**Who and why**
- Restaurants short of staff need an indoor delivery robot with four trays. Staff load it and pick a table; it drives there and guests take their food.
- It sells through specialist dealers, who service it on site with hand tools.
- Volume: 200 a year.

**Carrying**
- 10 kg on each tray, 40 kg in all.
- Each tray takes a 400 × 300 mm serving tray, with 170 mm clear above it.
- No serving surface above 1,000 mm, so that seated guests can reach.

**Size and mass**
- At most 1,400 mm tall and 60 kg empty.
- Turns on the spot in a 700 mm aisle.

**Driving**
- At least 1 m/s on open floor.
- Fully loaded over door sills of 8 mm and ramps of 1 in 12.
- Stays upright when tilted 10 degrees any way with its load centred.

**Power**
- 25.6 V battery, 350 W rated, 10 hours a charge.
- Charges at our existing dock: two level bars, 60 and 84 mm above the floor, 29.2 V.

**Safety and surroundings**
- Emergency stop to ISO 13850, which cuts the drives without software.
- Stops when it touches a person or a chair leg, and before a stair.
- Staff can push it aside when it is stopped or switched off.
- Indoors, 5 to 35 °C, IP20. Drinks get spilled on it.

**Cost and making**
- Build cost at most €4,500.
- We are a small robot builder. No single tool may cost more than €15,000, and two assemblers build each robot without lifting gear.

## Design

**What 100 kg asks of two wheels**

At the brief's limits the robot weighs 60 kg and carries 40. I design for 5 degrees and 10 mm sills, a little beyond the brief. Starting uphill at 0.5 m/s² takes 100 × (0.86 + 0.5 + 0.2) = about 155 N, with 0.02 for rolling. On 165 mm wheels that is 6.4 N m each.

Bought hub servos give 6.5 N m rated and 15 peak, at 834 degrees a second, or 1.2 m/s. Two at 150 W leave 50 W of the 350 for everything else. They need no gearbox or belt, which saves parts and assembly time.

**Turning in 700 mm**

The drive axle lies under the middle of the trays. The furthest tray corner then sweeps a radius of 317 mm, or 634 mm across. With the axle 150 mm further back the same corner would sweep nearly 890 mm and miss the aisle.

**Keeping the drive wheels on the floor**

Bolting all six wheels to the frame is cheapest. But a 10 mm sill under the front pair lifts the axle by 10 × 168/355 = 4.7 mm, and the drive wheels hang in the air. Sprung swing arms cure that, but braking disturbs them: 60 N at a tyre, on an arm 100 mm long pivoted 80 mm up, shifts its load by 48 N.

So the frame stands on four passive wheels, and each drive wheel slides upright on two 12 mm hardened rods. A 5 N/mm spring, pressed from 99 to 75 mm, gives 120 N; about 5 kg of wheel and carrier brings the tyre to 169 N at any payload. On the sill it keeps 169 − 4.7 × 5 = 145 N. Climbing needs friction of 78/169 = 0.46.

The tyre stands 66 mm outboard of the rods. Its load puts 169 × 66/41.6/2 = 134 N on each ball bush, and about 220 N with rated drive, against 410.

Behind are two 60 mm castors at 150 mm. In front, the same castor could swing its contact in to 132 mm from the axle. Double omni wheels need no room to swivel and touch at 187 mm, which helps most in braking.

**Carrying four trays from the sides**

A single column behind the trays would take 392 N × 0.254 m = 100 N m at its foot from centred loads. Two uprights beside the trays, 35 mm behind their middle, share 14 N m. With every load on the front halves they share 64 N m. That pulls 32/0.08 = 400 N on a pair of M5 screws in each foot.

Each upright is a 20 × 60 mm slotted aluminium profile in a milled foot, doweled to the top plate. It needs no tool, and brackets screw straight into its slots. Bracket screws run through their slot nuts into cross holes, so no bracket can slip down.

The tray pitch is 205 mm, which leaves 190 mm above a mat, measured under the shelves of the next tray's brackets. The head's underside is as high above the top mat; 74 mm lower it would leave 116, too little for the 170 asked. Each tray lies loose over a 5 mm aluminium carrier. Behind its shoulders it is 390 mm wide, between uprights 394 mm apart, so it lifts and slides out forward.

**A base made of two plates**

An 8 mm steel chassis plate and a 5 mm top plate are joined by six turned posts and the four guide rods. Both are laser-cut, with threads made in a jig, so they locate nearly everything without welding. The heavy plate and the 6 kg battery lie low.

**Skins within the tool limit**

A shell 496 mm across, the trays and the upright covers would each need an injection mould well over €15,000. The large shaped covers are therefore vacuum-formed ABS, 3 mm thick, on single-sided tools. This asks for draft, rounded edges and trimmed openings. Only small pieces are moulded: diffusers and screw bosses. The bosses are screwed in place first and the cover is cemented onto them, so forming scatter does not matter.

ABS grows more than aluminium. Each liner is fast at its lowest screw; its other screws and the covers' bosses sit in slots.

**Feeling a touch, seeing a stair**

The base shell itself is the bumper. It floats on four rubber mounts, 18 N/mm together, and two Hall sensors trip at 1 mm. A frontal touch has 4.3 mm of stroke. Braking from 0.1 m/s at 1.2 m/s², the limit set below, takes 4.2 mm, more than the 3.3 left, so lidar and cameras must have slowed the robot first, to 0.04 m/s, or 0.03 down a ramp, which leaves 65 ms for delay. A switching strip on the front of the skirt finds what passes under the hem.

Three forward cliff sensors see the floor 630 mm ahead of the omni wheels. A stop from 1 m/s takes 420 mm, plus 50 for 50 ms of delay. The lidar looks out between deck and lowest tray.

**Stopping and pushing**

The stop button has two normally closed contacts. Each opens a drive relay without software, and the spring-applied brakes close. Each brake holds 5 N m; standing on 5 degrees needs 100 × 0.86 × 0.0825/2 = 3.5. A second button, fed ahead of the power switch, frees the brakes while it is held.

**Power and cables**

The pack holds 25.6 × 25 = 640 Wh. The last tenth is kept for freeing the brakes, so ten hours allow 58 W on average. Computer, screen, lidar, cameras and cliff sensors take 36 W, which leaves 22 W for driving, brakes, lamps and losses.

Motor leads rise in a slack S, so that the wheels can slide. Data climbs the left upright; the screen's supply and the stop loop climb the right. The dock contacts sit on a panel fixed to the chassis, so the floating shell does not move them.

**Building and servicing**

Posts, driver and power board go on the chassis plate. The wheel units are lowered onto their rods, then springs and top plate follow. Uprights and shell come next; battery and skirt go in from below. The base then leaves its stand, and liners, covers, deck, carriers and head follow on the floor. The battery is plugged in last, through the rear opening. Every unit goes in by hand.

Dealers reach fuses through the rear panel. Battery, motors and castors come out from below with the base on a stand, once the uprights are off. Computer and lidar come out upward once the lowest carrier and both parts of the deck are off.

**Check against the brief**

- Payload: to be tested, loaded and driving; by calculation the feet carry it, with 200 N on an M5 screw that bears 8,000 in class 8.8. The brackets' bend and the pull on their slot nuts have still to be worked out for front-half loads.
- Serving tray: met. The mat is 476 mm long and 358 wide between the uprights.
- Clear height: met on all four trays, 190 mm against 170.
- Highest surface: met, 889 mm of 1,000. Height: met, 1,323 mm of 1,400. Aisle: met, 634 mm of 700.
- Mass: specified at 56 kg, from a piece-by-piece estimate, which leaves 4 at most for ballast, strips and rear wheels together. To be weighed.
- Speed: met, 1 m/s, as limited for stairs; the motors reach 1.2.
- Sills: to be tested. They are taken rolling; from rest against one the wheels may spin, and the robot backs off for a run.
- Ramps: torque is enough, but the target is missed for loads on the rear halves. After reversing, the front wheels may lift at about 4 degrees. Loads must be centred, and it does not back down ramps. Omni wheels touching at 187 mm must replace the castors; the angle has to be worked out, also for starting uphill. The rear cliff sensors must make room and tilt back, to see the floor 50 mm behind those wheels: a stop from 0.25 m/s takes 26 mm, plus 13 for delay. The power switch, the panel's forks and two screws of the power board are in the way of these wheels, so the tail has to be laid out anew.
- Tilt of 10 degrees: to be tested; I estimate about 12. Empty, it may overturn at a push of 55 to 65 N near the top. The rear omni wheels and low ballast must raise that; how far has to be worked out, and sideways too, where those wheels stand closer together than the castors.
- 350 W and 10 hours: to be tested. Motors, electronics and held brakes make 341 W; lamps and losses, still to be worked out, have 9 left. Rolling loaded at 1 m/s takes 100 × 0.2 = 20 W and the brakes 5, over the 22 W left on average, so it can't drive for all ten hours. The buyer must be asked for the share of driving, or the pack must grow.
- Dock: met, bars at 60 and 84 mm, and 8 cells × 3.65 = 29.2 V.
- Emergency stop: two independent channels; conformity to be tested. The yellow ground that the standard asks behind the red button isn't in the model yet.
- Touch: to be tested on shell and skirt. Missed at the trays: they overhang the shell, and a knock on them is felt only by the inertial sensor and motor current. Each tray needs a switching strip like the skirt's round its front and across its rear end, with a plug so that it still slides out; between the uprights there is no room for one. Where the plugs sit, and how their leads reach the controller, has to be worked out. Missed at the tail too: the rear panel is fast to the chassis and the skirt's strip covers only the front, so a foot met there in reverse isn't felt. Panel and skirt need strips there, clear of the dock contacts.
- Stairs: to be tested. By calculation it stops in time on a dry floor. From 1.2 m/s on wet tile a loaded stop might take 0.68 m, more than the sensors see ahead. So the controller holds top speed to 1 m/s: 0.68/1.2 = 0.57 m at most.
- Pushing aside: met while the pack has charge, at about 20 N loaded on the level. Once its protection has cut off, the charger must be plugged in first. That stays open: the brakes need a hand release, unless the buyer, still to be asked, accepts the charger.
- IP20, spills and temperature: to be tested. The deck has no vents and the hatch has a curb. Drinks would still run in through the 1.5 mm gap round the lidar and the 0.6 mm joint between the deck's two parts. A foam ring on the lidar fills the gap, and two foam strips on the nose's edge fill the joint to beyond the curb.
- Dealer service: met with hand tools and a stand. Several plugs on the power board are alike, so each lead is marked with its plug's name.
- Two assemblers without lifting gear: to be tested. The finished robot is about 56 kg before ballast. With battery and skirt in, but nothing yet on the bare uprights, the base comes off its stand at about 40 kg, 20 for each assembler. For service on a stand, base and uprights are lifted separately.
- Build cost and tool prices: not costed; parts, labour and each tool must be priced before release. Formed skins, flat plates, stock profile and bought drives serve it, and keep tools small.

Braking has a thin margin. With all 40 kg on the front halves, the castors lift at an estimated 1.58 m/s². Protective braking at 1.5 would come within 5% of that on the level. Down a ramp gravity adds 0.86, and they would lift. So the controller limits protective braking to 1.2 m/s², less 0.86 downhill; from 1 m/s, or 0.5 on a ramp, it stops within 0.5 m. The emergency stop escapes that limit: the brakes give 10/0.0825 = 121 N, which is 1.2 m/s² loaded but 2.2 empty. If a sum for the empty and part-loaded robot shows the castors lifting, the brakes must be weaker. Backward, with loads on the rear halves, the front wheels may lift at 9.81 × tan 4° = 0.69 m/s² already. Whether the rear omni wheels allow 1.2 there has to be worked out too.

The model below has no strips on trays or tail, no yellow ground behind the stop button, no rear omni wheels with their tilted cliff sensors and no ballast yet. Its release waits for them.

design.py (build123d, millimetres) builds the pieces and their assembly, and ends with product, the parts list, where each made piece names the folder of its shop programs. Its other words: bodies: what moves as one, the first standing still; joins: how the copies of a body hold; joints: a tree, each at 0 in the pose drawn; holds_by: the pair that keeps a setting, or hand, or load; stops: copies that meet at the end of a range; rolls: how it runs on the floor; springs: their two ends; cables: drawn only; order: each copy with the way it comes from, and how far; show: about six seconds of the product at work; along: threaded on before the wire is fixed; carries: the load of its use; yearly: how many are made in a year; spec: the ratings, loads, sizes and flows of such a product; drives: what moves each axis; tools: tool points with their payload. Part 1 of 4:

FILE: design.py
"""Four-tray restaurant delivery robot. It travels toward -x; its left side is -y."""
import functools
import math

from build123d import *


UP = (Align.CENTER, Align.CENTER, Align.MIN)
DOWN = (Align.CENTER, Align.CENTER, Align.MAX)
SIDES = (-1, 1)  # left, right
CLEAR = {3: 3.4, 4: 4.5, 5: 5.5, 6: 6.6, 8: 8.4, 10: 10.5}  # clearance holes
PITCH = {3: 0.5, 4: 0.7, 5: 0.8, 6: 1, 10: 1.5}
RUN_OUT = 3  # pitches drilled beyond a blind thread
SUNK_HEAD = 2.24  # ISO 10642, in diameters
WALL = 3  # all formed ABS covers
SHEET = 2  # bent brackets
SEAM, LEAD_IN, GLUE = 0.3, 0.5, 0.1
DOWEL_D, DOWEL_LENGTH, DOWEL_SEAT, DOWEL_SLIP, DOWEL_DEEP = 5, 12, 4.98, 5.05, 8  # ISO 2338; both holes are reamed
SWELL = 0.08  # the deck and the head's back come off their tools a little over their wall

# Base shell, deck and skirt
SHELL_R, SHELL_HEM, SHELL_TOP, SHELL_DRAFT, SHELL_EDGE = 248, 32, 215, 2, 7
BROW_X, BROW_R, BROW_DRAFT, BROW_BLEND = 64, 289, 1.5, 20  # the front is set back to a flatter arc
SHELF_Z, SHELF_ANGLE, EYE_Z = 133, 28, 114
BASE_WINDOW, HEAD_WINDOW = (98, 30), (84, 22)
FLOOR_EYE_Z, CLIFF_EYE = 149, 12  # floor camera and cliff sensors look out through the brow
HATCH_SIZE, HATCH_R = (388, 236), 90  # service opening under the deck
CURB_HIGH, CURB_WIDE, CURB_DRAFT, CURB_EDGE, CURB_ROOT = 7, 7, 20, 4, 5  # keeps spills out of the hatch
RISER_X, RISER_IN, RISER_OUT = (-16, 82), 199, (230, 221)  # way for core and cables
SEAL_T, SEAL_GAP, SEAL_IN, SEAL_OUT = 1, 0.7, 5, (35, 17)  # foam under each upright
RING_T, STRIP_T, STRIP_LENGTH = 2, 0.8, 90  # foam round the lidar, and in the joint between the deck's parts
SHELL_SCREWS = [(x, s * y) for x, y in ((-110, 150), (128, 168)) for s in SIDES]
MOUNT_D, MOUNT_PLATE, MOUNT_STUD, MOUNT_THREAD, FLOAT_GAP = 15, 1.5, 10, 4, 1  # the shell floats on four rubber mounts, and is the bumper
ACCESS_HOLE = 10  # plugged, over each screw of the uprights' feet
DECK_TOP, DECK_R, DECK_NOSE, DECK_HALF, DECK_TAPER = 235, 229, 213, 172, 8
DECK_CORNER, DECK_DRAFT, DECK_EDGE, DECK_LIFT = 55, 8, 7, 19
DECK_SCREWS, NOSE_SCREWS = [(x, s * 105) for x in (-105, 105) for s in SIDES], [(-168, s * 75) for s in SIDES]
SKIRT_Z, SKIRT_TOP, SKIRT_R, SKIRT_DRAFT, SKIRT_EDGE = 17, SHELL_HEM - FLOAT_GAP, 240, 8, 6
SKIRT_SCREWS = [(x, s * 172) for x in (-104, 104) for s in SIDES]
OMNI_WELL, CASTOR_WELL, WHEEL_WELL, CLIFF_WELL, FINGER_WELL = (68, 40, 15), 109, (140, 54, 10), 24, 50

# Service panel at the rear
PANEL_HALF, PANEL_TOP, PANEL_WALL, PANEL_CORNER = 78, 148, 4, 9  # a hand and the power board pass its opening
CONTACT_SIZE, CONTACT_Z, CONTACT_BACK, CONTACT_EDGE, CONTACT_PITCH = (64, 10, 9), (60, 84), 243, 2, 40
DOCK_PAD, DOCK_FRONT, DOCK_CORNER = (74, 52), 250, 8  # the raised pad round the contacts
CONTACT_THREAD, SPACER_D, SPACER_LENGTH = 5.5, 6, 5
PORT_Z, PORT_ANGLE, PORT_R, PORT_WALL = 56, 12, 246.3, 2  # switch and charging socket
FORK_Y, FORK_SIZE, FORK_REACH, FORK_ROOT, FORK_FLOOR, PANEL_THREAD = 48, (14, 15), 14, 239.5, 6, 8

# Uprights and head, from the side
FRONT_X, REAR_X = -19, 91
KNEE_Z, LEAN, KNEE_R = 1142, 35.5, 110
NAPE_Z, NAPE_LEAN, NAPE_R = 1118, 30, 90
HEAD_LENGTH, CROWN_R, CROWN_BACK, TIP_R = 229, 170, 22, 13
INNER_Y, FLANK_Y, FLANK_ANGLE, COVER_DRAFT, COVER_ROUND, COVER_EDGE = 197, 241, 7, 3, 11, 6
CHIN_Z, CHIN_R, HEAD_EYE_Z = 1079, 12, 1105  # 190 clear above the top mat
HUMP_X, HUMP_Z, HUMP_EDGE, HUMP_SLOPE = 161, 1155, 10, 26
HUMP_HALF, HUMP_DRAFT = 100, 8
STOP_Z, STOP_HEAD, STOP_RISE, STOP_THREAD, STOP_HOLE, STOP_TRAVEL, STOP_DEEP = 1207, 32, 17, 16, 16.2, 3, 34
RELEASE_Y, RELEASE_HEAD, RELEASE_BUTTON, RELEASE_TRAVEL, RELEASE_DEEP = 55, 18, 12, 2.5, 33  # frees the brakes while it is held
SCREEN_U, SCREEN_ACTIVE, SCREEN_GLASS = 125, (136, 217), (160, 240)  # 10.1 inch

# Trays
TRAY_Z = [280 + 205 * k for k in range(4)]
TRAY_HALF, TRAY_EDGE, TRAY_DEPTH, TRAY_RIM, TRAY_ROUND, TRAY_DRAFT, TRAY_BANK = 254, 15, 7.5, 10, 5, 4, 25
TRAY_FRONT, TRAY_REAR = (208, 243, 253), 180  # half widths along the bowed front side, and at the rear end
TRAY_CORNER, NOTCH_GAP, NOTCH_R, SHOULDER_R = 55, 2, 3, 18
MAT_T, MAT_INSET, PAYLOAD = 1.5, 16, 10

# Chassis
CHASSIS_Z, CHASSIS_T, CHASSIS_R, CHASSIS_TAIL = 75, 8, 239, 216
TOP_Z, TOP_T, TOP_R, TOP_NOSE = 187, 5, 232, 214
CHASSIS_TOP, TOP_TOP = CHASSIS_Z + CHASSIS_T, TOP_Z + TOP_T
POSTS = [(x, s * y) for x, y in ((-148, 160), (108, 195), (185, 102)) for s in SIDES]
POST_D, POST_LENGTH, POST_THREAD, SPIGOT_D, SPIGOT_LENGTH, SPIGOT_HOLE, SHOULDER_EDGE = 16, TOP_Z - CHASSIS_TOP, 17, 9, 3, 9.25, 0.3
GROMMETS, GROMMET_HOLE, GROMMET_BORE = [(-108, -80), (122, -88), (122, 88)], 25, 19
FORK_Z = CHASSIS_Z + CHASSIS_T / 2

# Wheels, suspension and castors
WHEEL_D, WHEEL_WIDTH, TRACK = 165, 46, 390
AXLE_Z, AXLE_D, AXLE_FLAT, AXLE_END, AXLE_COLLAR = WHEEL_D / 2, 16, 6.5, 85, 49
RIM_R, IRON_R, MAGNET_R, STATOR_R, STACK, POLES, TEETH = 66, 64, 60, 56, 26, 30, 27
HUB_BEARING, HUB_BEARING_AT = (17, 35, 10), (-19, 10)  # 6003
BRAKE_D, BRAKE_FROM, BRAKE_TO, BRAKE_DISC = 84, 26, AXLE_COLLAR - 4, (72, 5)
# The frame stands on two omni wheels in front and two castors behind. Each drive wheel slides upright on two rods,
# and a spring presses it down, so that neither braking nor traction changes its load.
WHEEL_TRAVEL, ROD_D, ROD_X, ROD_HOLE, STOP_PAD_D, STOP_PAD_T = 10, 12, 45, 14, 26, 4  # a sill of 10 under any wheel, or the foot of a ramp of 5 degrees
BUSH_OD, BUSH_LENGTH, BUSH_LIP, BUSH_PLAY = 21, 30, 2, 0.4  # linear ball bush LM12UU in an H7 bore
CARRIER_LENGTH, CARRIER_WIDTH, CARRIER_CORNER, SADDLE, BAY_GAP, KEEPER_X, KEEPER_THREAD = 120, 34, 6, 52, 4, 24, 8
CARRIER_Y = TRACK / 2 - AXLE_COLLAR - CARRIER_WIDTH / 2
CARRIER_LOW, CARRIER_HIGH = CHASSIS_TOP + STOP_PAD_T + WHEEL_TRAVEL - AXLE_Z, TOP_Z - STOP_PAD_T - WHEEL_TRAVEL - SHEET - AXLE_Z
CLAMP_T, CLAMP_GAP, CLAMP_PITCH, CLAMP_THREAD = 8, 0.5, (32, 15), 14  # 3 kN a screw, at 3.5 N m
SPRING_WIRE, SPRING_D, SPRING_COILS, SPRING_FREE, SPRING_FITTED, SPRING_POCKET = 2.5, 25, 7, 99, 75, 27  # 5 N/mm, 120 N as fitted
DAMPER_D, DAMPER_LENGTH, DAMPER_ROD, DAMPER_THREAD = 18, 61, 8, 10
OMNI_X, OMNI_Y, OMNI_D, OMNI_WIDTH, OMNI_SLEEVE, OMNI_BOLT = -187, 72, 70, 36, 12, 8
ROLLERS, ROLLER_D, ROLLER_LENGTH, ROLLER_ROW = 6, 16, 22, 8.5
YOKE_T, YOKE_SPAN, YOKE_DROP, YOKE_HEEL, YOKE_BOLTS = 3, (-16, 75), 12, 14, [(44, 0), (66, 0)]  # from the omni wheel's axle
CASTORS = [(150, s * 103) for s in SIDES]
CASTOR_D, CASTOR_WIDTH, CASTOR_TREAD, CASTOR_TRAIL, CASTOR_PIN, CASTOR_RACE = 60, 54, 18.5, 18, 8, 8
CASTOR_AXLE = CASTOR_D / 2 - CHASSIS_Z

# Battery and electrics
BATTERY_X, BATTERY_SIZE, BATTERY_LEAD, BATTERY_BAY = 6, (176, 148, 128), (-52, 108), (184, 154)  # it drops out below, on its cradle
PAD_X, PAD_WIDTH, PAD_T, PAD_GAP = 55, 28, 10, 7
BATTERY_Z = TOP_Z - PAD_GAP - BATTERY_SIZE[2]
CRADLE_HALF, CRADLE_WALL, CRADLE_SCREWS = 94, 17, [(x, s * 87) for x in (-60, 60) for s in SIDES]
DRIVER_X, DRIVER_SIZE, DRIVER_PITCH, DRIVER_THREAD = -133, (90, 128, 31), (60, 84), 10
DRIVER_PLUGS = {"left": (0, -48), "right": (0, 48), "supply": (28, 22), "can": (28, -22)}
COMPUTER_X, COMPUTER_SIZE, COMPUTER_PITCH = 55, (90, 103, 34), (76, 113)
COMPUTER_PORTS = {"lidar": (-27, 20), "controller": (-13, 20), "base camera": (1, 20), "floor camera": (-27, 8), "screen": (-13, 8), "head camera": (1, 8), "sound": (15, 20), "supply": (27, 20)}
LIDAR_X, LIDAR_Z, LIDAR_D, LIDAR_BASE, LIDAR_HIGH, LIDAR_PITCH, LIDAR_FOOT = -150, 219, 76, 22, 41, 44, 50
CAMERA_SIZE, CAMERA_PITCH, CAMERA_TAB, CAMERA_DIP = (90, 25, 25), 45, 70, 10  # two M3 at 45, as on a RealSense D435
BASE_LENS, BASE_RISE = (-226.5, 0, 106), 40  # the base's camera looks up past the trays, and sees a table's edge from 220 ahead of them
FLOOR_LENS, FLOOR_DIP = (-210, 0, 155), 17  # the floor camera sees the floor from 110 ahead of the hem
MAST_X, MAST_BAY, MAST_ACCESS, CAMERA_SCREWS = -182, (-178, 47), 14, [(-168, s * 18) for s in SIDES]
CREST_RISE, CREST_HIGH, CREST_HALF, CREST_NECK, CREST_WING, CREST_SEAT, CREST_TURN = 31, 34, 15, 20, 23, 13, 15  # three cliff sensors, over the floor camera
SENSOR_SIZE, SENSOR_PITCH, SENSOR_EAR, LEAD_HOLE = (18, 12, 9), 26, 2, 10
REAR_CLIFF, HALL_R, HALL_ANGLE, MAGNET_Z, MAGNET_SIZE = (204, 76), 228, 36, 69, (10, 2)
BUMPER_T, BUMPER_HIGH, BUMPER_Z, BUMPER_ANGLE, BUMPER_HOLE = 2, 8, 26.5, 62, 4  # a switching strip on the skirt, for what passes under the shell's hem
SKIRT_SOCKET, SKIRT_PLUG, PLUG_DEPTH = (-85, -135), (10, 8, 22), 6
SPEAKERS, SPEAKER_CUT, SPEAKER_PITCH, SPEAKER_FLANGE = [(87, s * 125) for s in SIDES], 48, 42, 0.8  # they sound down through the castor wells
AERIALS = [(-60, s * 141) for s in SIDES]
BOARD_T, BOARD_LIFT, BOARD_HOLE, BOARD_CORNER = 1.6, 10, 3.2, 3
POWER_X, POWER_SIZE, POWER_HOLES = 151, (96, 150), [(-43, -70), (43, -70), (-43, 70), (43, 70), (-6, 7)]
POWER_PLUGS = {"battery": (30, -62), "gauge": (12, -69), "drive": (30, 52), "dock": (6, -7), "socket": (6, -20), "switch": (6, 6), "glow": (7, 19), "computer": (-31, -68),
               "stop": (-28, 69), "screen": (10, 57), "controller": (1, 69), "left brake": (-18, -69), "right brake": (-29, 59)}
CONTROL_X, CONTROL_SIZE, CONTROL_HOLES = -55, (70, 100), [(x, s * 45) for x in (-30, 30) for s in SIDES]
CONTROL_PLUGS = {"supply": (30, 21), "computer": (30, -15), "can": (-30, -31), "left lamps": (8, -44), "right lamps": (8, 44),
                 "left cliff": (-30, -18), "middle cliff": (-30, -7), "right cliff": (-30, 4), "rear left cliff": (30, -26), "rear right cliff": (-6, 44),
                 "bumper": (-17, -44), "left shell": (-6, -44), "right shell": (-18, 44)}
PLUG_HIGH, CABLE_BEND = 8, 3.3  # a mated plug above its board; bend radius in diameters
LAMP_X, LAMP_RISE, GLOW_X = 76.5, 60, 120
LAMP_NOSE, LAMP_FLANGE, LAMP_BOSS, LAMP_LIFT = (84, 8), (104, 16, 2), 47, 7
LAMP_BOARD, LAMP_PLUG, LAMP_HOLES, LAMP_HOLE = (132, 16), 62, [(s * LAMP_BOSS, 0) for s in SIDES], 2.7

# Inside the uprights and head
CORE_X, CORE_CELL, CORE_TOP = 35, 20, 1149  # 20 x 60 profile with 6 mm slots
CORE_FACE = INNER_Y + WALL
CORE_Y = CORE_FACE + CORE_CELL / 2
SLOT_OPEN, SLOT_LIP, SLOT_WIDE, SLOT_DEEP, CORE_THREAD, CROSS_HOLE = 6.2, 1.6, 11, 6.1, 20, 5.3
FOOT_SIZE, FOOT_OUT, FOOT_FLOOR, FOOT_CORNER, FOOT_RELIEF = (94, 84, 19), 14, 8, 6, 7
FOOT_SOCKET, FOOT_EAR, CORE_HEAD_HOLE, FOOT_SOLE, FOOT_BODY = 72, 7, 12, (FOOT_SIZE[0] / 2, -4, 16), (29, 12, 19)
FOOT_BOLTS, FOOT_PINS = [(s * 40, y) for s in SIDES for y in (27, 62)], [(s * 14, 32) for s in SIDES]
CORE_Z = TOP_TOP + FOOT_FLOOR
FRAME_T, FRAME_SIZE, FRAME_RIB, FRAME_SPINE, FRAME_BAND, FRAME_WINDOW, FRAME_PLAY = 5, (440, 400), 32, 40, 90, 136, 1.5
FRAME_CORNER, FRAME_EDGE = 3, 0.4  # a hand meets the carrier when it lifts the tray
FRAME_DROP = TRAY_DEPTH + WALL + FRAME_T
BRACKET_T, BRACKET_REACH, BRACKET_DROP, BRACKET_BOLT, BRACKET_SCREW = 5, 50, 34, 23, 36
BRACKET_Z = [z - FRAME_DROP for z in TRAY_Z]
BRACKET_BOLTS = [[(CORE_X + s * CORE_CELL, z - BRACKET_BOLT) for s in SIDES] for z in BRACKET_Z]
LINER_SCREW_Z, GROWTH = [330, 535, 740, 945], 3.5
BOSS_OFF, BOSS_HIGH, BOSS_PAD, BOSS_D, BOSS_PILOT, BOSS_CLEAR = 7, 11, 20, 7, 2.8, 4.2
BOSS_Z = [250, *[z + 145 for z in TRAY_Z]]
BOSS_BROW, BOSS_NAPE = 140, 138
CHEEK_BOLTS = [(CORE_X + s * CORE_CELL, z) for z in (1102, 1136) for s in SIDES]
CHEEK_T, CHEEK_LIP, LIP_SPAN, LIP_SCREWS, LIP_SCREW = 4, 24, (30, 105), (42, 93), 16
CHEEK_Y, HEAD_HALF = CORE_FACE - CHEEK_T, INNER_Y - 2 * SEAM
BAR_BACK, BAR_SPAN, BAR_FLANGE, BAR_TAB, BAR_BOLTS, BAR_BOLT_DEEP = 30, (45, 205), 24, 36, (75, 170), 16
HEAD_BOSSES, HEAD_BOSS_D = [(u, s * 155) for u in (65, 185) for s in SIDES], 18

# Where the cables run
CLIP_PAD, CLIP_RISE, CLIP_BORE, CLIP_Z, DRIVE_CLIP = 16, 7.5, 9, (340, 690, 940), 50
BOARD_RUN, PANEL_RUN, RISER_RUN, SENSOR_RUN, SOUND_RUN, LEDGE_Z, LOOM_Z = 128, 132, 142, 155, 170, 203, 222  # heights
CLIP_RUN, MOTOR_SLACK, MOTOR_CLIP = TOP_Z - CLIP_RISE, -45, -80
DRIVE_LANE, MOTOR_LOOP, MOTOR_LANE, LAMP_LANE, LIDAR_LANE, LINK_LANE, PANEL_LANE, MIDDLE_LANE = 82, 89, 100, 113, -68, -74, 27, 20  # y
TAIL_LANE, GLOW_LANE, SENSOR_LANE = 211, 103, -150  # x: behind and ahead of the power board; over the driver
LANES, CLIP_LANE, FOOT_BYPASS = (-9, -4.5), CORE_X - 1.5 * CORE_CELL - CLIP_RISE, 14  # x: in front of the cores; round the feet's screws
EYE_U, EYE_DEPTH, FLANGE_DEPTH = 122, 50, 64  # through the cheeks' grommets; behind the crossbar's flange
LAMP_WIRE_X, LAMP_WIRE_Y, LAMP_END, GLOW_Z = LAMP_X - 2, CORE_FACE + 4, LAMP_PLUG + 2.5, SKIRT_Z + WALL + 4


def tan(angle):
    return math.tan(math.radians(angle))


def sin(angle):
    return math.sin(math.radians(angle))


def cos(angle):
    return math.cos(math.radians(angle))


def nearest(shapes, *point):
    return shapes.sort_by_distance(point)[0]


def at(point, up=(0, 0, 1), x=None):
    """A place whose z axis points along up."""
    return Plane(point, x_dir=x, z_dir=up).location


def grid(pitch_x, pitch_y, x=0, y=0):
    return [(x + i * pitch_x / 2, y + j * pitch_y / 2) for i in SIDES for j in SIDES]


def shifted(points, x):
    return [(x + p[0], p[1]) for p in points]


def on(points, z, way=1):
    """Places on a level face, that point up or down."""
    return [at((x, y, z), (0, 0, way), (1, 0, 0)) for x, y in points]


def within(places, inner):
    return [place * p for place in places for p in inner]


def in_plan(places):
    return [(place.position.X, place.position.Y) for place in places]


def looking(point, rise):
    """A plane that faces forward, and so many degrees up."""
    return Plane(point, (0, -1, 0), (-cos(rise), 0, sin(rise)))


def shell_radius(z):
    return SHELL_R - (z - SHELL_HEM) * tan(SHELL_DRAFT)


def skirt_radius(z):
    return SKIRT_R + (z - SKIRT_Z) * tan(SKIRT_DRAFT)


# Working planes. HEAD: x up the screen's face, z out of it. NAPE: x up the head's back, z out of it.
HEAD = Plane((FRONT_X, 0, KNEE_Z), (sin(LEAN), 0, cos(LEAN)), (-cos(LEAN), 0, sin(LEAN)))
NAPE = Plane((REAR_X, 0, NAPE_Z), (sin(NAPE_LEAN), 0, cos(NAPE_LEAN)), (cos(NAPE_LEAN), 0, -sin(NAPE_LEAN)))
BAR = HEAD.offset(-BAR_BACK)
CHIN_CENTRE = Vector(FRONT_X + CHIN_R, 0, CHIN_Z + CHIN_R)
TIP_CENTRE = HEAD.from_local_coords((HEAD_LENGTH - CROWN_R + math.sqrt((CROWN_R - TIP_R) ** 2 - (CROWN_BACK - TIP_R) ** 2), 0, -TIP_R))
PARTING = Plane(CHIN_CENTRE, TIP_CENTRE - CHIN_CENTRE, (TIP_CENTRE - CHIN_CENTRE).cross(Vector(0, 1, 0)))  # between the head's shells
PARTED = PARTING.location.inverse()  # from the robot's frame into that of the head's shells
BASE_EYE = looking((BROW_X - BROW_R - (SHELF_Z - EYE_Z) * tan(SHELF_ANGLE), 0, EYE_Z), SHELF_ANGLE)
FLOOR_EYE = looking((BROW_X - BROW_R + (FLOOR_EYE_Z - SHELF_Z) * tan(BROW_DRAFT), 0, FLOOR_EYE_Z), BROW_DRAFT)
HEAD_EYE = looking((FRONT_X, 0, HEAD_EYE_Z), 0)
BASE_CAMERA = looking(BASE_LENS, BASE_RISE).offset(-CAMERA_SIZE[2])  # the cameras' back faces
FLOOR_CAMERA = looking(FLOOR_LENS, -FLOOR_DIP).offset(-CAMERA_SIZE[2])
HEAD_CAMERA = looking(HEAD_EYE.offset(-7).origin, -CAMERA_DIP).offset(-CAMERA_SIZE[2])
CREST = FLOOR_CAMERA.location * Pos(0, CREST_RISE)
FRONT_CLIFFS = [CREST * Pos(s * CREST_HALF, 0) * Rot(0, s * CREST_TURN, 0) * Pos(s * CREST_SEAT, 0) * Rot(0, 0, 90) for s in (1, 0, -1)]
REAR_CLIFFS = [at((REAR_CLIFF[0], s * REAR_CLIFF[1], CHASSIS_Z), (0, 0, -1), (0, 1, 0)) for s in SIDES]
HALL_SEATS = [Rot(0, 0, -s * HALL_ANGLE) * at((-HALL_R, 0, CHASSIS_Z), (0, 0, -1), (0, 1, 0)) for s in SIDES]
PLUG_SEAT, = on([SKIRT_SOCKET], CHASSIS_Z, -1)
UNDER_CHASSIS, SENSOR_HOLES = [*REAR_CLIFFS, *HALL_SEATS, PLUG_SEAT], [(s * SENSOR_PITCH / 2, 0) for s in SIDES]
BUMPER_LEAD = Rot(0, 0, BUMPER_ANGLE - 2) * at((-skirt_radius(BUMPER_Z) - GLUE, 0, BUMPER_Z), (1, 0, 0))
SOCKET, SWITCH = (Plane((PORT_R * cos(PORT_ANGLE), s * PORT_R * sin(PORT_ANGLE), PORT_Z), (-s * sin(PORT_ANGLE), cos(PORT_ANGLE), 0), (cos(PORT_ANGLE), s * sin(PORT_ANGLE), 0)) for s in SIDES)
STOP = Plane((HUMP_X, 0, STOP_Z), (0, 1, 0), (1, 0, 0))
RELEASE = Plane((HUMP_X, RELEASE_Y, STOP_Z), (0, 1, 0), (1, 0, 0))
# The cover's bosses stand on the inner face of its wall: x, z and the way to that wall.
BOSSES = [(Vector(x + way * -(WALL + BOSS_OFF), 0, z), Vector(way, 0, 0)) for z in BOSS_Z for x, way in ((FRONT_X, -1), (REAR_X, 1))]
HEAD_WALL_BOSSES = [(plane.from_local_coords((along, 0, -WALL - BOSS_OFF)), plane.z_dir) for plane, along in ((HEAD, BOSS_BROW), (NAPE, BOSS_NAPE))]
BACK_SCREWS = [at(NAPE.from_local_coords((u, 0, 0)) + (0, s * (CORE_FACE - LIP_SCREW), 0), NAPE.z_dir) for s in SIDES for u in LIP_SCREWS]


def side_view(plane, x, z):
    point = plane.from_local_coords((x, 0, z))
    return point.X, point.Z


def bent_section(points, thickness):
    """A strip that lies to the left of the points, bent at each corner to an inner radius of one thickness."""
    line = [Vector(p) for p in points]
    lefts = [Vector(0, 0, 1).cross(b - a).normalized() for a, b in zip(line, line[1:])]
    other = [p + (m + n) * (thickness / (1 + m.dot(n))) for p, m, n in zip(line, [lefts[0], *lefts], [*lefts, lefts[-1]])]
    with BuildSketch(mode=Mode.PRIVATE) as section:
        Polygon(*line, *other[::-1], align=None)
        for p, q, m, n in zip(line[1:], other[1:], lefts, lefts[1:]):
            inner, outer = (q, p) if m.cross(n).Z > 0 else (p, q)
            fillet(nearest(section.vertices(), *outer), 2 * thickness)
            fillet(nearest(section.vertices(), *inner), thickness)
    return section.sketch


def flange(corner, out, down, width, length, thickness):
    """A flange bent square: corner is the middle of its outer edge, out points away from the web, down along the flange."""
    plane = Plane(corner, x_dir=out, z_dir=Vector(out).cross(Vector(down)))
    with BuildPart(mode=Mode.PRIVATE) as part:
        extrude(plane * bent_section([(-2 * thickness - 3, 0), (0, 0), (0, length)], thickness), amount=width / 2, both=True)
    return part.part


def holes(points, d):
    """Round holes, as a sketch of their own."""
    with BuildSketch(mode=Mode.PRIVATE) as rounds:
        with Locations(*points):
            Circle(d / 2)
    return rounds.sketch


# ---------------------------------------------------------------- the skin

@functools.cache
def shell_body(inset, hem):
    top = SHELL_TOP - inset
    with BuildPart(mode=Mode.PRIVATE) as body:
        with BuildSketch(Plane.XZ):
            Polygon((0, hem), *[(SHELL_R - inset - (z - SHELL_HEM) * tan(SHELL_DRAFT), z) for z in (hem, top)], (0, top), align=None)
        revolve(axis=Axis.Z)
        r, z = BROW_R - inset, SHELF_Z - inset * tan(SHELF_ANGLE / 2)
        with BuildSketch(Plane((BROW_X, 0, 0), (-1, 0, 0), (0, 1, 0))) as scoop:
            Polygon((r, z), (r + 40, z - 40 / tan(SHELF_ANGLE)), (r + 40, z + 100), (r - 100 * tan(BROW_DRAFT), z + 100), align=None)
            fillet(nearest(scoop.vertices(), r, z, 0), BROW_BLEND + inset)
        revolve(axis=Axis((BROW_X, 0, 0), (0, 0, 1)), mode=Mode.SUBTRACT)
        fillet([e for e in body.edges() if e.geom_type not in (GeomType.CIRCLE, GeomType.LINE)], BROW_BLEND - inset)
        fillet(body.faces().sort_by(Axis.Z)[-1].edges(), SHELL_EDGE - inset)
        curb = CURB_WIDE - inset * tan(45 - CURB_DRAFT / 2)
        with BuildSketch(Plane.XY.offset(top)):
            RectangleRounded(HATCH_SIZE[0] + 2 * curb, HATCH_SIZE[1] + 2 * curb, HATCH_R + curb)
        extrude(amount=CURB_HIGH, taper=CURB_DRAFT)
        fillet(body.faces().sort_by(Axis.Z)[-1].edges(), CURB_EDGE - inset)
        fillet(body.faces().filter_by(Plane.XY).sort_by(Axis.Z)[-2].inner_wires()[0].edges(), CURB_ROOT + inset)
    return body.part


def riser_openings():
    with BuildSketch(mode=Mode.PRIVATE) as openings:
        Polygon((RISER_X[0], RISER_IN), (RISER_X[1], RISER_IN), (RISER_X[1], RISER_OUT[1]), (RISER_X[0], RISER_OUT[0]), align=None)
        fillet(openings.vertices(), 3.5)
        mirror(about=Plane.XZ)
    return openings.sketch


def hatch_opening():
    with BuildSketch(mode=Mode.PRIVATE) as opening:
        RectangleRounded(*HATCH_SIZE, HATCH_R)
    return opening.sketch


def window_outline(size, gap=0):
    with BuildSketch(mode=Mode.PRIVATE) as outline:
        SlotOverall(size[0] + 2 * gap, size[1] + 2 * gap)
    return outline.sketch


def panel_outline(gap=0):
    with BuildSketch(mode=Mode.PRIVATE) as outline:
        with Locations((0, PANEL_TOP + gap)):
            RectangleRounded(2 * (PANEL_HALF + gap), PANEL_TOP - 10, PANEL_CORNER + gap, align=(Align.CENTER, Align.MAX))
    return outline.sketch


def make_base_shell():
    with BuildPart() as shell:
        add(shell_body(0, SHELL_HEM))
        add(shell_body(WALL, SHELL_HEM - 1), mode=Mode.SUBTRACT)
        with BuildSketch(Plane.XY.offset(SHELL_TOP)):
            add(riser_openings())
            add(holes(SHELL_SCREWS, CLEAR[4]))
            add(holes(FOOT_SCREWS, ACCESS_HOLE))
        extrude(amount=-2 * WALL, mode=Mode.SUBTRACT)
        extrude(Plane.XY.offset(SHELL_TOP + CURB_HIGH) * hatch_opening(), amount=-2 * WALL, mode=Mode.SUBTRACT)
        extrude(BASE_EYE * window_outline(BASE_WINDOW, 0.1), amount=12, both=True, mode=Mode.SUBTRACT)
        extrude(FLOOR_EYE * window_outline(HEAD_WINDOW, 0.1), amount=12, both=True, mode=Mode.SUBTRACT)
        with Locations(*FRONT_CLIFFS):
            Cylinder(CLIFF_EYE / 2, 50, align=UP, mode=Mode.SUBTRACT)
        extrude(Plane.YZ * panel_outline(FLOAT_GAP), amount=SHELL_R + 1, mode=Mode.SUBTRACT)
    return shell.part


@functools.cache
def deck_body(inset, below):
    """The dark deck between the shell and the lidar gap."""
    inset_at_foot = inset / cos(DECK_DRAFT) - below * tan(DECK_DRAFT)
    with BuildPart(mode=Mode.PRIVATE) as body:
        with BuildSketch(Plane.XY.offset(SHELL_TOP - below)) as plan:
            Circle(DECK_R - inset_at_foot)
            with Locations((BROW_X, 0)):
                Circle(BROW_X + DECK_NOSE - inset_at_foot, mode=Mode.INTERSECT)
            Polygon(*[(x, s * (DECK_HALF - inset_at_foot - x * tan(DECK_TAPER))) for x, s in ((-300, -1), (300, -1), (300, 1), (-300, 1))], align=None, mode=Mode.INTERSECT)
            fillet([v for v in plan.vertices() if abs(v.Y) > DECK_HALF / 2], DECK_CORNER - inset_at_foot)
        extrude(amount=DECK_TOP - SHELL_TOP - inset + below, taper=DECK_DRAFT)
        fillet(body.faces().sort_by(Axis.Z)[-1].edges(), DECK_EDGE - inset)
    return body.part


def deck_opening():
    return holes([(LIDAR_X, 0)], LIDAR_D + 3)


def deck_part(way):
    """The deck parts at the lidar, so that each part slides out under the lowest tray."""
    with BuildPart(mode=Mode.PRIVATE) as deck:
        add(deck_body(0, -FLOAT_GAP))
        add(deck_body(WALL, 1), mode=Mode.SUBTRACT)
        with BuildSketch(Plane.XY.offset(DECK_TOP)):
            add(deck_opening())
            add(holes(DECK_SCREWS + NOSE_SCREWS, CLEAR[4]))
        extrude(amount=-2 * WALL, mode=Mode.SUBTRACT)
        split(bisect_by=Plane((LIDAR_X, 0, 0), z_dir=(way, 0, 0)).offset(SEAM))
    return deck.part


def make_deck():
    return deck_part(1)


def make_deck_nose():
    return deck_part(-1)


@functools.cache
def skirt_body(inset, top):
    floor = SKIRT_Z + inset
    with BuildPart(mode=Mode.PRIVATE) as body:
        with BuildSketch(Plane.XZ) as section:
            Polygon((0, floor), *[(SKIRT_R - inset + (z - SKIRT_Z) * tan(SKIRT_DRAFT), z) for z in (floor, top)], (0, top), align=None)
            fillet(nearest(section.vertices(), SKIRT_R, floor, 0), SKIRT_EDGE - inset)
        revolve(axis=Axis.Z)
    return body.part


def skirt_openings():
    with BuildSketch(mode=Mode.PRIVATE) as openings:
        add(holes(CASTORS, CASTOR_WELL))
        for castor, sensor in zip(CASTORS, in_plan(REAR_CLIFFS)):
            SlotCenterPoint((Vector(castor) + sensor) / 2, sensor, CLIFF_WELL)
        add(holes([SKIRT_SOCKET], FINGER_WELL))
        with Locations(*OMNIS):
            RectangleRounded(*OMNI_WELL)
        with GridLocations(0, TRACK, 1, 2):
            RectangleRounded(*WHEEL_WELL)
        with GridLocations(2 * GLOW_X, 0, 2, 1):
            SlotOverall(LAMP_NOSE[0] + 0.6, LAMP_NOSE[1] + 0.6)
    return openings.sketch


def make_skirt():
    with BuildPart() as skirt:
        add(skirt_body(0, SKIRT_TOP))
        add(skirt_body(WALL, SKIRT_TOP + 1), mode=Mode.SUBTRACT)
        with BuildSketch(Plane.XY.offset(SKIRT_Z)):
            add(skirt_openings())
            add(holes(SKIRT_SCREWS, CLEAR[4]))
        extrude(amount=2 * WALL, mode=Mode.SUBTRACT)
        with Locations(BUMPER_LEAD):
            Cylinder(BUMPER_HOLE / 2, 4 * WALL, mode=Mode.SUBTRACT)
    return skirt.part


def make_camera_window():
    with BuildPart() as window:
        extrude(window_outline(HEAD_WINDOW), amount=-WALL)
    return window.part


def make_base_window():
    with BuildPart() as window:
        extrude(window_outline(BASE_WINDOW), amount=-WALL)
    return window.part


def make_foot_seal():
    """Lies on the shell round the way for an upright, whose inner face is y = 0, and slides under it on a slip film; it is open where the shell's shoulder falls away."""
    with BuildPart() as seal:
        with BuildSketch():
            Polygon((FRONT_X, -SEAL_IN), (REAR_X, -SEAL_IN), (REAR_X, SEAL_OUT[1]), (FRONT_X, SEAL_OUT[0]), align=None)
            with Locations((RISER_X[0], RISER_IN - INNER_Y)):
                RectangleRounded(RISER_X[1] - RISER_X[0], 2 * SEAL_OUT[0], 3.5, align=(Align.MIN, Align.MIN), mode=Mode.SUBTRACT)
        extrude(amount=SEAL_T)
    return seal.part


def make_lidar_seal():
    """Sticks round the lidar's base, and is squeezed by the deck's opening."""
    return tube(LIDAR_D + 2 * RING_T, LIDAR_D, WALL)


def make_joint_seal():
    """Sticks with x = 0 on the edge of the deck's nose, and is squeezed by the deck."""
    with BuildPart() as seal:
        Box(STRIP_T, STRIP_LENGTH, WALL, align=(Align.MIN, Align.CENTER, Align.MIN))
    return seal.part


def make_service_panel():
    """Fills the shell's notch, and carries the dock contacts, the power switch and the charging socket."""
    long, high, _ = CONTACT_SIZE
    radius = [(shell_radius(z), z) for z in (SHELL_HEM, PANEL_TOP)]
    with BuildPart() as panel:
        with BuildSketch(Plane.XZ):
            Polygon((0, SHELL_HEM), *radius, (0, PANEL_TOP), align=None)
        revolve(axis=Axis.Z)
        extrude(Plane.YZ * panel_outline(), amount=SHELL_R + 1, mode=Mode.INTERSECT)
        with BuildSketch(Plane.XZ):
            Polygon((0, SHELL_HEM), *[(r - PANEL_WALL, z) for r, z in radius], (0, PANEL_TOP), align=None)
        revolve(axis=Axis.Z, mode=Mode.SUBTRACT)
        with BuildSketch(Plane.YZ.offset(CONTACT_BACK - PANEL_WALL)):
            with Locations((0, sum(CONTACT_Z) / 2)):
                RectangleRounded(*DOCK_PAD, DOCK_CORNER)
        extrude(amount=DOCK_FRONT - CONTACT_BACK + PANEL_WALL)
        fillet(panel.faces().filter_by(Plane.YZ).sort_by(Axis.X)[-1].edges(), CONTACT_EDGE)
        for s in SIDES:  # forks over the chassis plate's tail, screwed from outside
            tail = Plane((CHASSIS_TAIL, s * FORK_Y, FORK_Z), (0, 1, 0), (1, 0, 0))
            with BuildSketch(tail.offset(-FORK_REACH)):
                RectangleRounded(*FORK_SIZE, 2)
            extrude(amount=FORK_REACH + FORK_ROOT - CHASSIS_TAIL)
            with BuildSketch(Plane.XZ.offset(-s * FORK_Y)):  # gusset
                Polygon((CHASSIS_TAIL - FORK_REACH, FORK_Z + FORK_SIZE[1] / 2), (FORK_ROOT, FORK_Z + FORK_SIZE[1] / 2), (FORK_ROOT - 1.5, PANEL_TOP - 10), align=None)
            extrude(amount=PANEL_WALL / 2, both=True)
            with Locations(tail):
                Box(FORK_SIZE[0], CHASSIS_T + 0.6, FORK_REACH, align=DOWN, mode=Mode.SUBTRACT)
                Cylinder(CLEAR[3] / 2, FORK_FLOOR, align=UP, mode=Mode.SUBTRACT)
            with Locations(tail.offset(FORK_FLOOR)):
                Cylinder(3.1, 30, align=UP, mode=Mode.SUBTRACT)
        with BuildSketch(Plane.YZ.offset(CONTACT_BACK)):
            with Locations(*[(0, z) for z in CONTACT_Z]):
                SlotOverall(long + 0.6, high + 0.6)
        extrude(amount=10, mode=Mode.SUBTRACT)
        with BuildSketch(Plane.YZ.offset(CONTACT_BACK)):
            add(holes([(s * CONTACT_PITCH / 2, z) for z in CONTACT_Z for s in SIDES], CLEAR[3]))
            add(holes([(0, z) for z in CONTACT_Z], SPACER_D + 0.6))
        extrude(amount=-10, mode=Mode.SUBTRACT)
        for port, hole, seat in ((SWITCH, 20.1, 25), (SOCKET, 12.3, 19)):
            with Locations(port):
                Cylinder(hole / 2, 12, mode=Mode.SUBTRACT)
                Cylinder(seat / 2, 4, align=UP, mode=Mode.SUBTRACT)
            with Locations(port.offset(-PORT_WALL)):
                Cylinder(seat / 2, 4, align=DOWN, mode=Mode.SUBTRACT)
    return panel.part


def make_dock_contact():
    long, high, thick = CONTACT_SIZE
    with BuildPart() as contact:
        with BuildSketch():
            SlotOverall(long, high)
        extrude(amount=thick)
        fillet(contact.edges().group_by(Axis.Z)[-1], CONTACT_EDGE)
        with GridLocations(CONTACT_PITCH / 2, 0, 3, 1):  # the middle one takes the lead, metal on metal
            add(tapped_hole(3, CONTACT_THREAD), mode=Mode.SUBTRACT)
    return contact.part


def tapped_hole(d, depth):
    """A blind thread up the z axis, with its core hole and the drill's point."""
    r, drilled = (d - PITCH[d]) / 2, depth + RUN_OUT * PITCH[d]
    with BuildPart(mode=Mode.PRIVATE) as hole:
        with BuildSketch(Plane.XZ):
            Polygon((0, 0), (d / 2, 0), (d / 2, depth), (r, depth), (r, drilled), (0, drilled + r / tan(70)), align=None)
        revolve(axis=Axis.Z)
    return hole.part


def dowel_seat():
    """A blind hole up the z axis."""
    r = DOWEL_SEAT / 2
    return turned((0, 0), (r, 0), (r, DOWEL_DEEP), (0, DOWEL_DEEP + r / tan(70)))


def frame_outline(inset, foot):
    """The frame from the side: upright, knee, slanted head and crown."""
    knee = (FRONT_X + inset, KNEE_Z - inset * tan(LEAN / 2))
    nape = (REAR_X - inset, NAPE_Z + inset * tan(NAPE_LEAN / 2))
    centre = side_view(HEAD, HEAD_LENGTH - CROWN_R, -CROWN_BACK)
    with BuildSketch(mode=Mode.PRIVATE) as crown:
        with Locations(Location(centre, -90)):
            Circle(CROWN_R - inset)
        with Locations(centre):
            Rectangle(600, 2000, align=(Align.CENTER, Align.MAX))
    with BuildSketch(mode=Mode.PRIVATE) as outline:
        Polygon((knee[0], foot), (nape[0], foot), nape, (nape[0] + 300 * sin(NAPE_LEAN), nape[1] + 300 * cos(NAPE_LEAN)), (knee[0] + 300 * sin(LEAN), knee[1] + 300 * cos(LEAN)), knee, align=None)
        fillet(nearest(outline.vertices(), *knee, 0), KNEE_R - inset)
        fillet(nearest(outline.vertices(), *nape, 0), NAPE_R + inset)
        add(crown.sketch, mode=Mode.INTERSECT)
        fillet(outline.vertices().sort_by(Axis.Y)[-1], TIP_R - inset)
    return outline.sketch


@functools.cache
def cover_body(inset, foot, past=0):
    """The left upright, from its inner face out to its flank, which follows the rim of the base."""
    flank = Plane((FRONT_X, inset - FLANK_Y, 0), z_dir=(sin(FLANK_ANGLE), -cos(FLANK_ANGLE), 0))
    with BuildPart(mode=Mode.PRIVATE) as prism:
        extrude(frame_outline(inset - past * tan(COVER_DRAFT), foot - 10), amount=50 + past, dir=(0, 0, 1), taper=COVER_DRAFT)
    with BuildPart(mode=Mode.PRIVATE) as body:
        add(Plane.XZ.offset(INNER_Y - past) * prism.part)
        split(bisect_by=flank, keep=Keep.BOTTOM)
        split(bisect_by=Plane.XY.offset(foot))
        rim = body.faces().filter_by(flank)[0].edges().sort_by(Axis.Z)[1:]
        rear = [e for e in rim if e.center().X > REAR_X - 10 and e.center().Z < KNEE_Z + HEAD_LENGTH / 2]
        fillet([e for e in rim if e not in rear], COVER_ROUND - inset)
        fillet(nearest(body.edges(), REAR_X, -FLANK_Y, NAPE_Z / 2), COVER_EDGE - inset)
    return body.part


def make_left_cover():
    with BuildPart() as cover:
        add(cover_body(0, SHELL_TOP + SEAL_GAP))
        add(cover_body(WALL, SHELL_TOP - 1, 1), mode=Mode.SUBTRACT)
    return cover.part


def make_right_cover():
    with BuildPart() as cover:
        mirror(make_left_cover(), about=Plane.XZ)
    return cover.part


@functools.cache
def head_body(inset, half):
    """The head between the uprights, with the hump that carries the stop button, laid on its parting."""
    with BuildSketch(mode=Mode.PRIVATE) as side:
        add(frame_outline(inset, CHIN_Z + inset))
        fillet(side.vertices().group_by(Axis.Y)[0], CHIN_R - inset)
        fillet(side.vertices().sort_by(Axis.X)[-1], COVER_EDGE - inset)
    x, z = HUMP_X - inset, HUMP_Z + inset * tan(45 - HUMP_SLOPE / 2)
    with BuildPart(mode=Mode.PRIVATE) as hump:
        with BuildSketch(Plane.XZ):
            Polygon((x, z), (x, z + 110), (x - 80, z + 40), (x - 80, z - 80 * tan(HUMP_SLOPE)), align=None)
        extrude(amount=2 * HUMP_HALF, both=True)
        for s in SIDES:
            split(bisect_by=Plane((HUMP_X, s * (HUMP_HALF - inset), HUMP_Z), z_dir=Vector(0, s, 0) - HEAD.z_dir * tan(HUMP_DRAFT)), keep=Keep.BOTTOM)
        fillet([e for e in hump.edges() if any(abs(v.X - x) + abs(v.Z - z) < 0.01 for v in e.vertices())], HUMP_EDGE - inset)
    with BuildPart(mode=Mode.PRIVATE) as body:
        extrude(Plane.XZ * side.sketch, amount=half, both=True)
        add(hump.part)
        fillet(body.edges(Select.NEW), WALL + inset)
    return PARTED * body.part


def screen_opening():
    with BuildSketch(mode=Mode.PRIVATE) as opening:
        with Locations((SCREEN_U, 0)):
            RectangleRounded(SCREEN_ACTIVE[0] + 4, SCREEN_ACTIVE[1] + 4, 5)
    return opening.sketch


def make_head_front():
    with BuildPart() as front:
        add(head_body(0, HEAD_HALF))
        add(head_body(WALL, INNER_Y), mode=Mode.SUBTRACT)
        split(bisect_by=Plane.XY.offset(SEAM))
        extrude(PARTED * (HEAD * screen_opening()), amount=2 * WALL, both=True, mode=Mode.SUBTRACT)
        extrude(PARTED * (HEAD_EYE * window_outline(HEAD_WINDOW, 0.1)), amount=2 * WALL, both=True, mode=Mode.SUBTRACT)
    return front.part


def make_head_back():
    with BuildPart() as back:
        add(head_body(0, HEAD_HALF))
        add(head_body(WALL, INNER_Y), mode=Mode.SUBTRACT)
        split(bisect_by=Plane.XY.offset(-SEAM), keep=Keep.BOTTOM)
        with Locations(PARTED * STOP.location, PARTED * RELEASE.location):
            Cylinder(STOP_HOLE / 2, 4 * WALL, mode=Mode.SUBTRACT)
        with Locations(*[PARTED * place for place in BACK_SCREWS]):
            Cylinder(CLEAR[4] / 2, 4 * WALL, mode=Mode.SUBTRACT)
    return back.part


@functools.cache
def tray_outline():
    """Behind its shoulders a tray is no wider than the gap between the uprights, so that it slides out to the front."""
    front, rear, waist = FRONT_X - NOTCH_GAP, REAR_X + NOTCH_GAP, INNER_Y - NOTCH_GAP
    with BuildSketch(mode=Mode.PRIVATE) as outline:
        with BuildLine():
            ThreePointArc(*zip((-TRAY_HALF, (front - TRAY_HALF) / 2, front), TRAY_FRONT))
            Polyline((front, TRAY_FRONT[2]), (front, waist), (rear, waist))
            TangentArc((rear, waist), (TRAY_HALF, TRAY_REAR), tangent=(1, 0))
            mirror(about=Plane.XZ)
            Line((-TRAY_HALF, -TRAY_FRONT[0]), (-TRAY_HALF, TRAY_FRONT[0]))
            Line((TRAY_HALF, -TRAY_REAR), (TRAY_HALF, TRAY_REAR))
        make_face()
        for corners, radius in (([(-TRAY_HALF, TRAY_FRONT[0]), (TRAY_HALF, TRAY_REAR)], TRAY_CORNER), ([(front, waist)], NOTCH_R), ([(front, TRAY_FRONT[2])], SHOULDER_R)):
            fillet([nearest(outline.vertices(), x, s * y, 0) for x, y in corners for s in SIDES], radius)
    return outline.sketch


@functools.cache
def tray_body(inset, below):
    """The top of the rim is z = 0."""
    edge, bank = inset / cos(TRAY_DRAFT) - below * tan(TRAY_DRAFT), TRAY_RIM - inset * tan(45 - TRAY_BANK / 2)
    foot, hollow = (offset(tray_outline(), -amount, mode=Mode.PRIVATE) for amount in (edge, bank))
    with BuildPart(mode=Mode.PRIVATE) as body:
        extrude(Pos(0, 0, -TRAY_EDGE - below) * foot, amount=TRAY_EDGE + below - inset, dir=(0, 0, 1), taper=TRAY_DRAFT)
        extrude(Pos(0, 0, -inset) * hollow, amount=TRAY_DEPTH, dir=(0, 0, -1), taper=TRAY_BANK, mode=Mode.SUBTRACT)
        fillet(body.faces().sort_by(Axis.Z)[-1].edges(), TRAY_ROUND - inset)
        fillet(nearest(body.faces(), 0, 0, 0).edges(), WALL + inset)
    return body.part


def make_tray():
    outside, inside = tray_body(0, 0), tray_body(WALL, 1)
    with BuildPart() as tray:
        add(outside)
        add(inside, mode=Mode.SUBTRACT)
    return tray.part


def make_mat():
    outline = offset(tray_outline(), -MAT_INSET)
    with BuildPart() as mat:
        extrude(outline, amount=MAT_T, dir=(0, 0, 1))
    return mat.part


# ---------------------------------------------------------------- chassis

CARRIERS, OMNIS = [(0, s * CARRIER_Y) for s in SIDES], [(OMNI_X, s * OMNI_Y) for s in SIDES]
ROD_HOLES, KEEPER_HOLES = ([(s * x, 0) for s in SIDES] for x in (ROD_X, KEEPER_X))
RODS = [(x, y) for _, y in CARRIERS for x, _ in ROD_HOLES]
YOKE_SCREWS = [(x + u, y + v) for x, y in OMNIS for u, v in YOKE_BOLTS]
SPEAKER_SCREWS = [p for centre in SPEAKERS for p in grid(SPEAKER_PITCH, SPEAKER_PITCH, *centre)]
CHASSIS_TAPS = {3: [*in_plan(within(UNDER_CHASSIS, on(SENSOR_HOLES, 0))), *SPEAKER_SCREWS], 4: [*CAMERA_SCREWS, *SKIRT_SCREWS], 5: shifted(CRADLE_SCREWS, BATTERY_X), 6: YOKE_SCREWS, 10: CASTORS}
CHASSIS_DRILLS = {3: shifted(POWER_HOLES, POWER_X), 4: grid(*DRIVER_PITCH, DRIVER_X)}  # power board and driver are screwed from below


def wheel_bay():
    """What the chassis plate leaves free on the right for wheel, brake, axle clamp and motor lead."""
    with BuildSketch(mode=Mode.PRIVATE) as bay:
        for width, start in ((WHEEL_D, (TRACK - WHEEL_WIDTH) / 2), (BRAKE_D, TRACK / 2 - BRAKE_TO), (SADDLE, CARRIER_Y - CARRIER_WIDTH / 2), (4, MOTOR_LOOP + 2)):
            with Locations((0, start - BAY_GAP)):
                Rectangle(width + 2 * BAY_GAP, CHASSIS_R, align=(Align.CENTER, Align.MIN))
    return bay.sketch

def mast_bay():
    """The camera bracket comes up from below through this notch in both plates."""
    with BuildSketch(mode=Mode.PRIVATE) as bay:
        with Locations((MAST_BAY[0], 0)):
            RectangleRounded(CHASSIS_R, 2 * MAST_BAY[1], 6, align=(Align.MAX, Align.CENTER))
    return bay.sketch


def make_chassis_plate():
    with BuildPart() as plate:
        with BuildSketch() as plan:
            Circle(CHASSIS_R)
            with Locations((CHASSIS_TAIL, 0)):
                Rectangle(50, 300, align=(Align.MIN, Align.CENTER), mode=Mode.SUBTRACT)
                Rectangle(32, 68, mode=Mode.SUBTRACT)  # way for the panel's leads
            add(wheel_bay(), mode=Mode.SUBTRACT)
            mirror(wheel_bay(), about=Plane.XZ, mode=Mode.SUBTRACT)
            with Locations((BATTERY_X, 0)):
                Rectangle(*BATTERY_BAY, mode=Mode.SUBTRACT)
            with Locations((BATTERY_X + BATTERY_BAY[0] / 2, BATTERY_LEAD[0])):  # way for the battery's leads
                Rectangle(14, 16, mode=Mode.SUBTRACT)
            fillet([v for v in plan.vertices() if abs(v.Y) > 1], 1.5)
            add(mast_bay(), mode=Mode.SUBTRACT)
            fillet(plan.vertices().group_by(Axis.X)[0], 1.5)
            for points, d in ((POSTS + RODS, SPIGOT_HOLE), (SPEAKERS, SPEAKER_CUT), (in_plan(UNDER_CHASSIS), LEAD_HOLE)):
                add(holes(points, d), mode=Mode.SUBTRACT)
            for d, points in (*CHASSIS_TAPS.items(), *[(CLEAR[d], points) for d, points in CHASSIS_DRILLS.items()]):
                add(holes(points, d), mode=Mode.SUBTRACT)
        extrude(amount=CHASSIS_T)
        with Locations(*[at((CHASSIS_TAIL, s * FORK_Y, CHASSIS_T / 2), (-1, 0, 0)) for s in SIDES]):
            add(tapped_hole(3, PANEL_THREAD), mode=Mode.SUBTRACT)
    return plate.part


LIDAR_SCREWS = grid(LIDAR_PITCH, 2 * LIDAR_FOOT, LIDAR_X)
CORE_SCREWS = [(CORE_X + k * CORE_CELL, s * CORE_Y) for s in SIDES for k in (-1, 0, 1)]
FOOT_SCREWS, DOWELS = ([(CORE_X + x, s * (CORE_Y - y)) for s in SIDES for x, y in points] for points in (FOOT_BOLTS, FOOT_PINS))
TOP_TAPS = {3: [*shifted(CONTROL_HOLES, CONTROL_X), *grid(*COMPUTER_PITCH, COMPUTER_X)], 4: [*LIDAR_SCREWS, *SHELL_SCREWS, *DECK_SCREWS, *NOSE_SCREWS], 5: FOOT_SCREWS}


def make_top_plate():
    """The uprights stand on it, and the wheels' springs bear against it."""
    with BuildPart() as plate:
        with BuildSketch():
            Circle(TOP_R)
            with Locations((BROW_X, 0)):
                Circle(BROW_X + TOP_NOSE, mode=Mode.INTERSECT)
            add(mast_bay(), mode=Mode.SUBTRACT)
            for points, d in ((POSTS + RODS, SPIGOT_HOLE), (CARRIERS, CLEAR[5]), (CORE_SCREWS, CORE_HEAD_HOLE), (DOWELS, DOWEL_SLIP), (GROMMETS, GROMMET_HOLE)):
                add(holes(points, d), mode=Mode.SUBTRACT)
            for d, points in TOP_TAPS.items():
                add(holes(points, d), mode=Mode.SUBTRACT)
        extrude(amount=TOP_T)
    return plate.part


def pillar(d):
    """Its lower shoulder is z = 0; a spigot at each end finds the plate."""
    with BuildPart(mode=Mode.PRIVATE) as bar:
        Cylinder(d / 2, POST_LENGTH, align=UP)
        with Locations((0, 0, -SPIGOT_LENGTH)):
            Cylinder(SPIGOT_D / 2, POST_LENGTH + 2 * SPIGOT_LENGTH, align=UP)
        ends = bar.edges().filter_by(GeomType.CIRCLE).group_by(Axis.Z)
        chamfer(ends[0] + ends[-1], LEAD_IN)
        chamfer(bar.edges().filter_by(GeomType.CIRCLE).group_by(SortBy.RADIUS)[-1], SHOULDER_EDGE)
        with Locations(Pos(0, 0, -SPIGOT_LENGTH), at((0, 0, POST_LENGTH + SPIGOT_LENGTH), (0, 0, -1))):
            add(tapped_hole(6, POST_THREAD), mode=Mode.SUBTRACT)
    return bar.part


def make_post():
    return pillar(POST_D)


def make_guide_rod():
    return pillar(ROD_D)


SADDLE_Z, SPRING_SEAT, BUSH_SEAT = CLAMP_GAP - AXLE_FLAT, TOP_Z - SPRING_FITTED - AXLE_Z, CARRIER_LOW + BUSH_LIP
BUSH_SPACER = CARRIER_HIGH - BUSH_SEAT - 2 * BUSH_LENGTH - BUSH_PLAY


def carrier_outline():
    """The carrier from the side, round its axle."""
    half = [(SADDLE / 2, SADDLE_Z), (SADDLE / 2, CARRIER_LOW), (CARRIER_LENGTH / 2, CARRIER_LOW), (CARRIER_LENGTH / 2, CARRIER_HIGH)]
    with BuildSketch(mode=Mode.PRIVATE) as outline:
        Polygon(*half, *[(-x, z) for x, z in half[::-1]], align=None)
        fillet([nearest(outline.vertices(), s * SADDLE / 2, CARRIER_LOW, 0) for s in SIDES], CARRIER_CORNER)
        Circle(AXLE_D / 2, mode=Mode.SUBTRACT)  # the axle's seat
        Rectangle(AXLE_D, AXLE_D, align=(Align.CENTER, Align.MAX), mode=Mode.SUBTRACT)
    return outline.sketch


def make_axle_carrier():
    """Alike on both sides. The origin lies on the axle, which runs along y."""
    with BuildPart() as carrier:
        extrude(Plane.XZ * carrier_outline(), amount=CARRIER_WIDTH / 2, both=True)
        for points, d, floor in ((ROD_HOLES, BUSH_OD, BUSH_SEAT), (ROD_HOLES, ROD_HOLE, 0), ([(0, 0)], SPRING_POCKET, SPRING_SEAT)):
            extrude(Plane.XY.offset(floor) * holes(points, d), amount=CARRIER_HIGH, mode=Mode.SUBTRACT)
        chamfer(carrier.edges().filter_by(GeomType.CIRCLE).group_by(Axis.Z)[-1], LEAD_IN)
        Cylinder(CLEAR[5] / 2, SPRING_SEAT - DAMPER_THREAD, align=UP, mode=Mode.SUBTRACT)
        Cylinder(2.5, SPRING_SEAT, align=UP, mode=Mode.SUBTRACT)  # M5 for the damper's rod
        with Locations(*on(grid(*CLAMP_PITCH), SADDLE_Z)):
            add(tapped_hole(6, CLAMP_THREAD), mode=Mode.SUBTRACT)
        with Locations(*on(KEEPER_HOLES, CARRIER_HIGH, -1)):
            add(tapped_hole(4, KEEPER_THREAD), mode=Mode.SUBTRACT)
    return carrier.part


def make_axle_clamp():
    with BuildPart() as clamp:
        with BuildSketch():
            RectangleRounded(SADDLE, CARRIER_WIDTH, 3)
            add(holes(grid(*CLAMP_PITCH), CLEAR[6]), mode=Mode.SUBTRACT)
        extrude(amount=CLAMP_T)
    return clamp.part


def make_bush_spacer():
    return tube(BUSH_OD - 1, ROD_HOLE, BUSH_SPACER)


def make_bush_keeper():
    with BuildPart() as keeper:
        with BuildSketch():
            RectangleRounded(CARRIER_LENGTH, CARRIER_WIDTH, 3)
            for points, d in ((ROD_HOLES, ROD_HOLE), (KEEPER_HOLES, CLEAR[4]), ([(0, 0)], SPRING_POCKET + 2 * LEAD_IN)):
                add(holes(points, d), mode=Mode.SUBTRACT)
        extrude(amount=SHEET)
    return keeper.part


def make_wheel_spring():
    return tube(SPRING_D, SPRING_D - 2 * SPRING_WIRE, SPRING_FITTED)


def make_stop_pad():
    return tube(STOP_PAD_D, ROD_D + 1, STOP_PAD_T)


def make_wheel_yoke():
    """The origin lies on the omni wheel's axle; the web bears on the chassis plate, and is screwed behind the wheel."""
    (front, rear), half, top = YOKE_SPAN, OMNI_WIDTH / 2, CHASSIS_Z - OMNI_D / 2
    with BuildPart() as yoke:
        extrude(Plane.YZ * bent_section([(-half, -YOKE_DROP), (-half, top - YOKE_T), (half, top - YOKE_T), (half, -YOKE_DROP)], YOKE_T), amount=rear, both=True)
        with BuildSketch(Plane.XZ) as side:
            Polygon((front, -YOKE_DROP), (-front, -YOKE_DROP), (rear, top - YOKE_HEEL), (rear, top), (front, top), align=None)
            fillet(side.vertices().group_by(Axis.Y)[0], YOKE_DROP)
            Circle(CLEAR[OMNI_BOLT] / 2, mode=Mode.SUBTRACT)
        extrude(amount=OMNI_WIDTH, both=True, mode=Mode.INTERSECT)
        extrude(holes(YOKE_BOLTS, CLEAR[6]), amount=top, mode=Mode.SUBTRACT)
    return yoke.part


def tube(outer, inner, length):
    with BuildPart(mode=Mode.PRIVATE) as part:
        with BuildSketch():
            Circle(outer / 2)
            Circle(inner / 2, mode=Mode.SUBTRACT)
        extrude(amount=length)
    return part.part


def hat(half, high, foot, width, screws, d):
    """A strip bent to a hat along y, with that half width and height inside."""
    with BuildPart(mode=Mode.PRIVATE) as part:
        extrude(Plane.YZ * bent_section([(-foot, 0), (-half, 0), (-half, high), (half, high), (half, 0), (foot, 0)], SHEET), amount=width / 2, both=True)
        extrude(holes(screws, CLEAR[d]), amount=SHEET, mode=Mode.SUBTRACT)
    return part.part


def make_battery_cradle():
    """Hangs under the chassis plate by its feet, at z = 0."""
    half, deep = BATTERY_SIZE[0] / 2 + SHEET + 1, CHASSIS_Z - BATTERY_Z
    with BuildPart() as cradle:
        add(hat(BATTERY_SIZE[1] / 2 + 1, deep, CRADLE_HALF, 2 * (half - 2 * SHEET - 2), CRADLE_SCREWS, 5))
        for s in SIDES:
            add(flange((s * half, 0, deep + SHEET), (s, 0, 0), (0, 0, -1), BATTERY_SIZE[1] - 60, CRADLE_WALL, SHEET))
    return cradle.part


def make_battery_pad():
    with BuildPart() as pad:
        with BuildSketch():
            RectangleRounded(PAD_WIDTH, BATTERY_SIZE[1] - 20, 3)
        extrude(amount=PAD_T)
    return pad.part
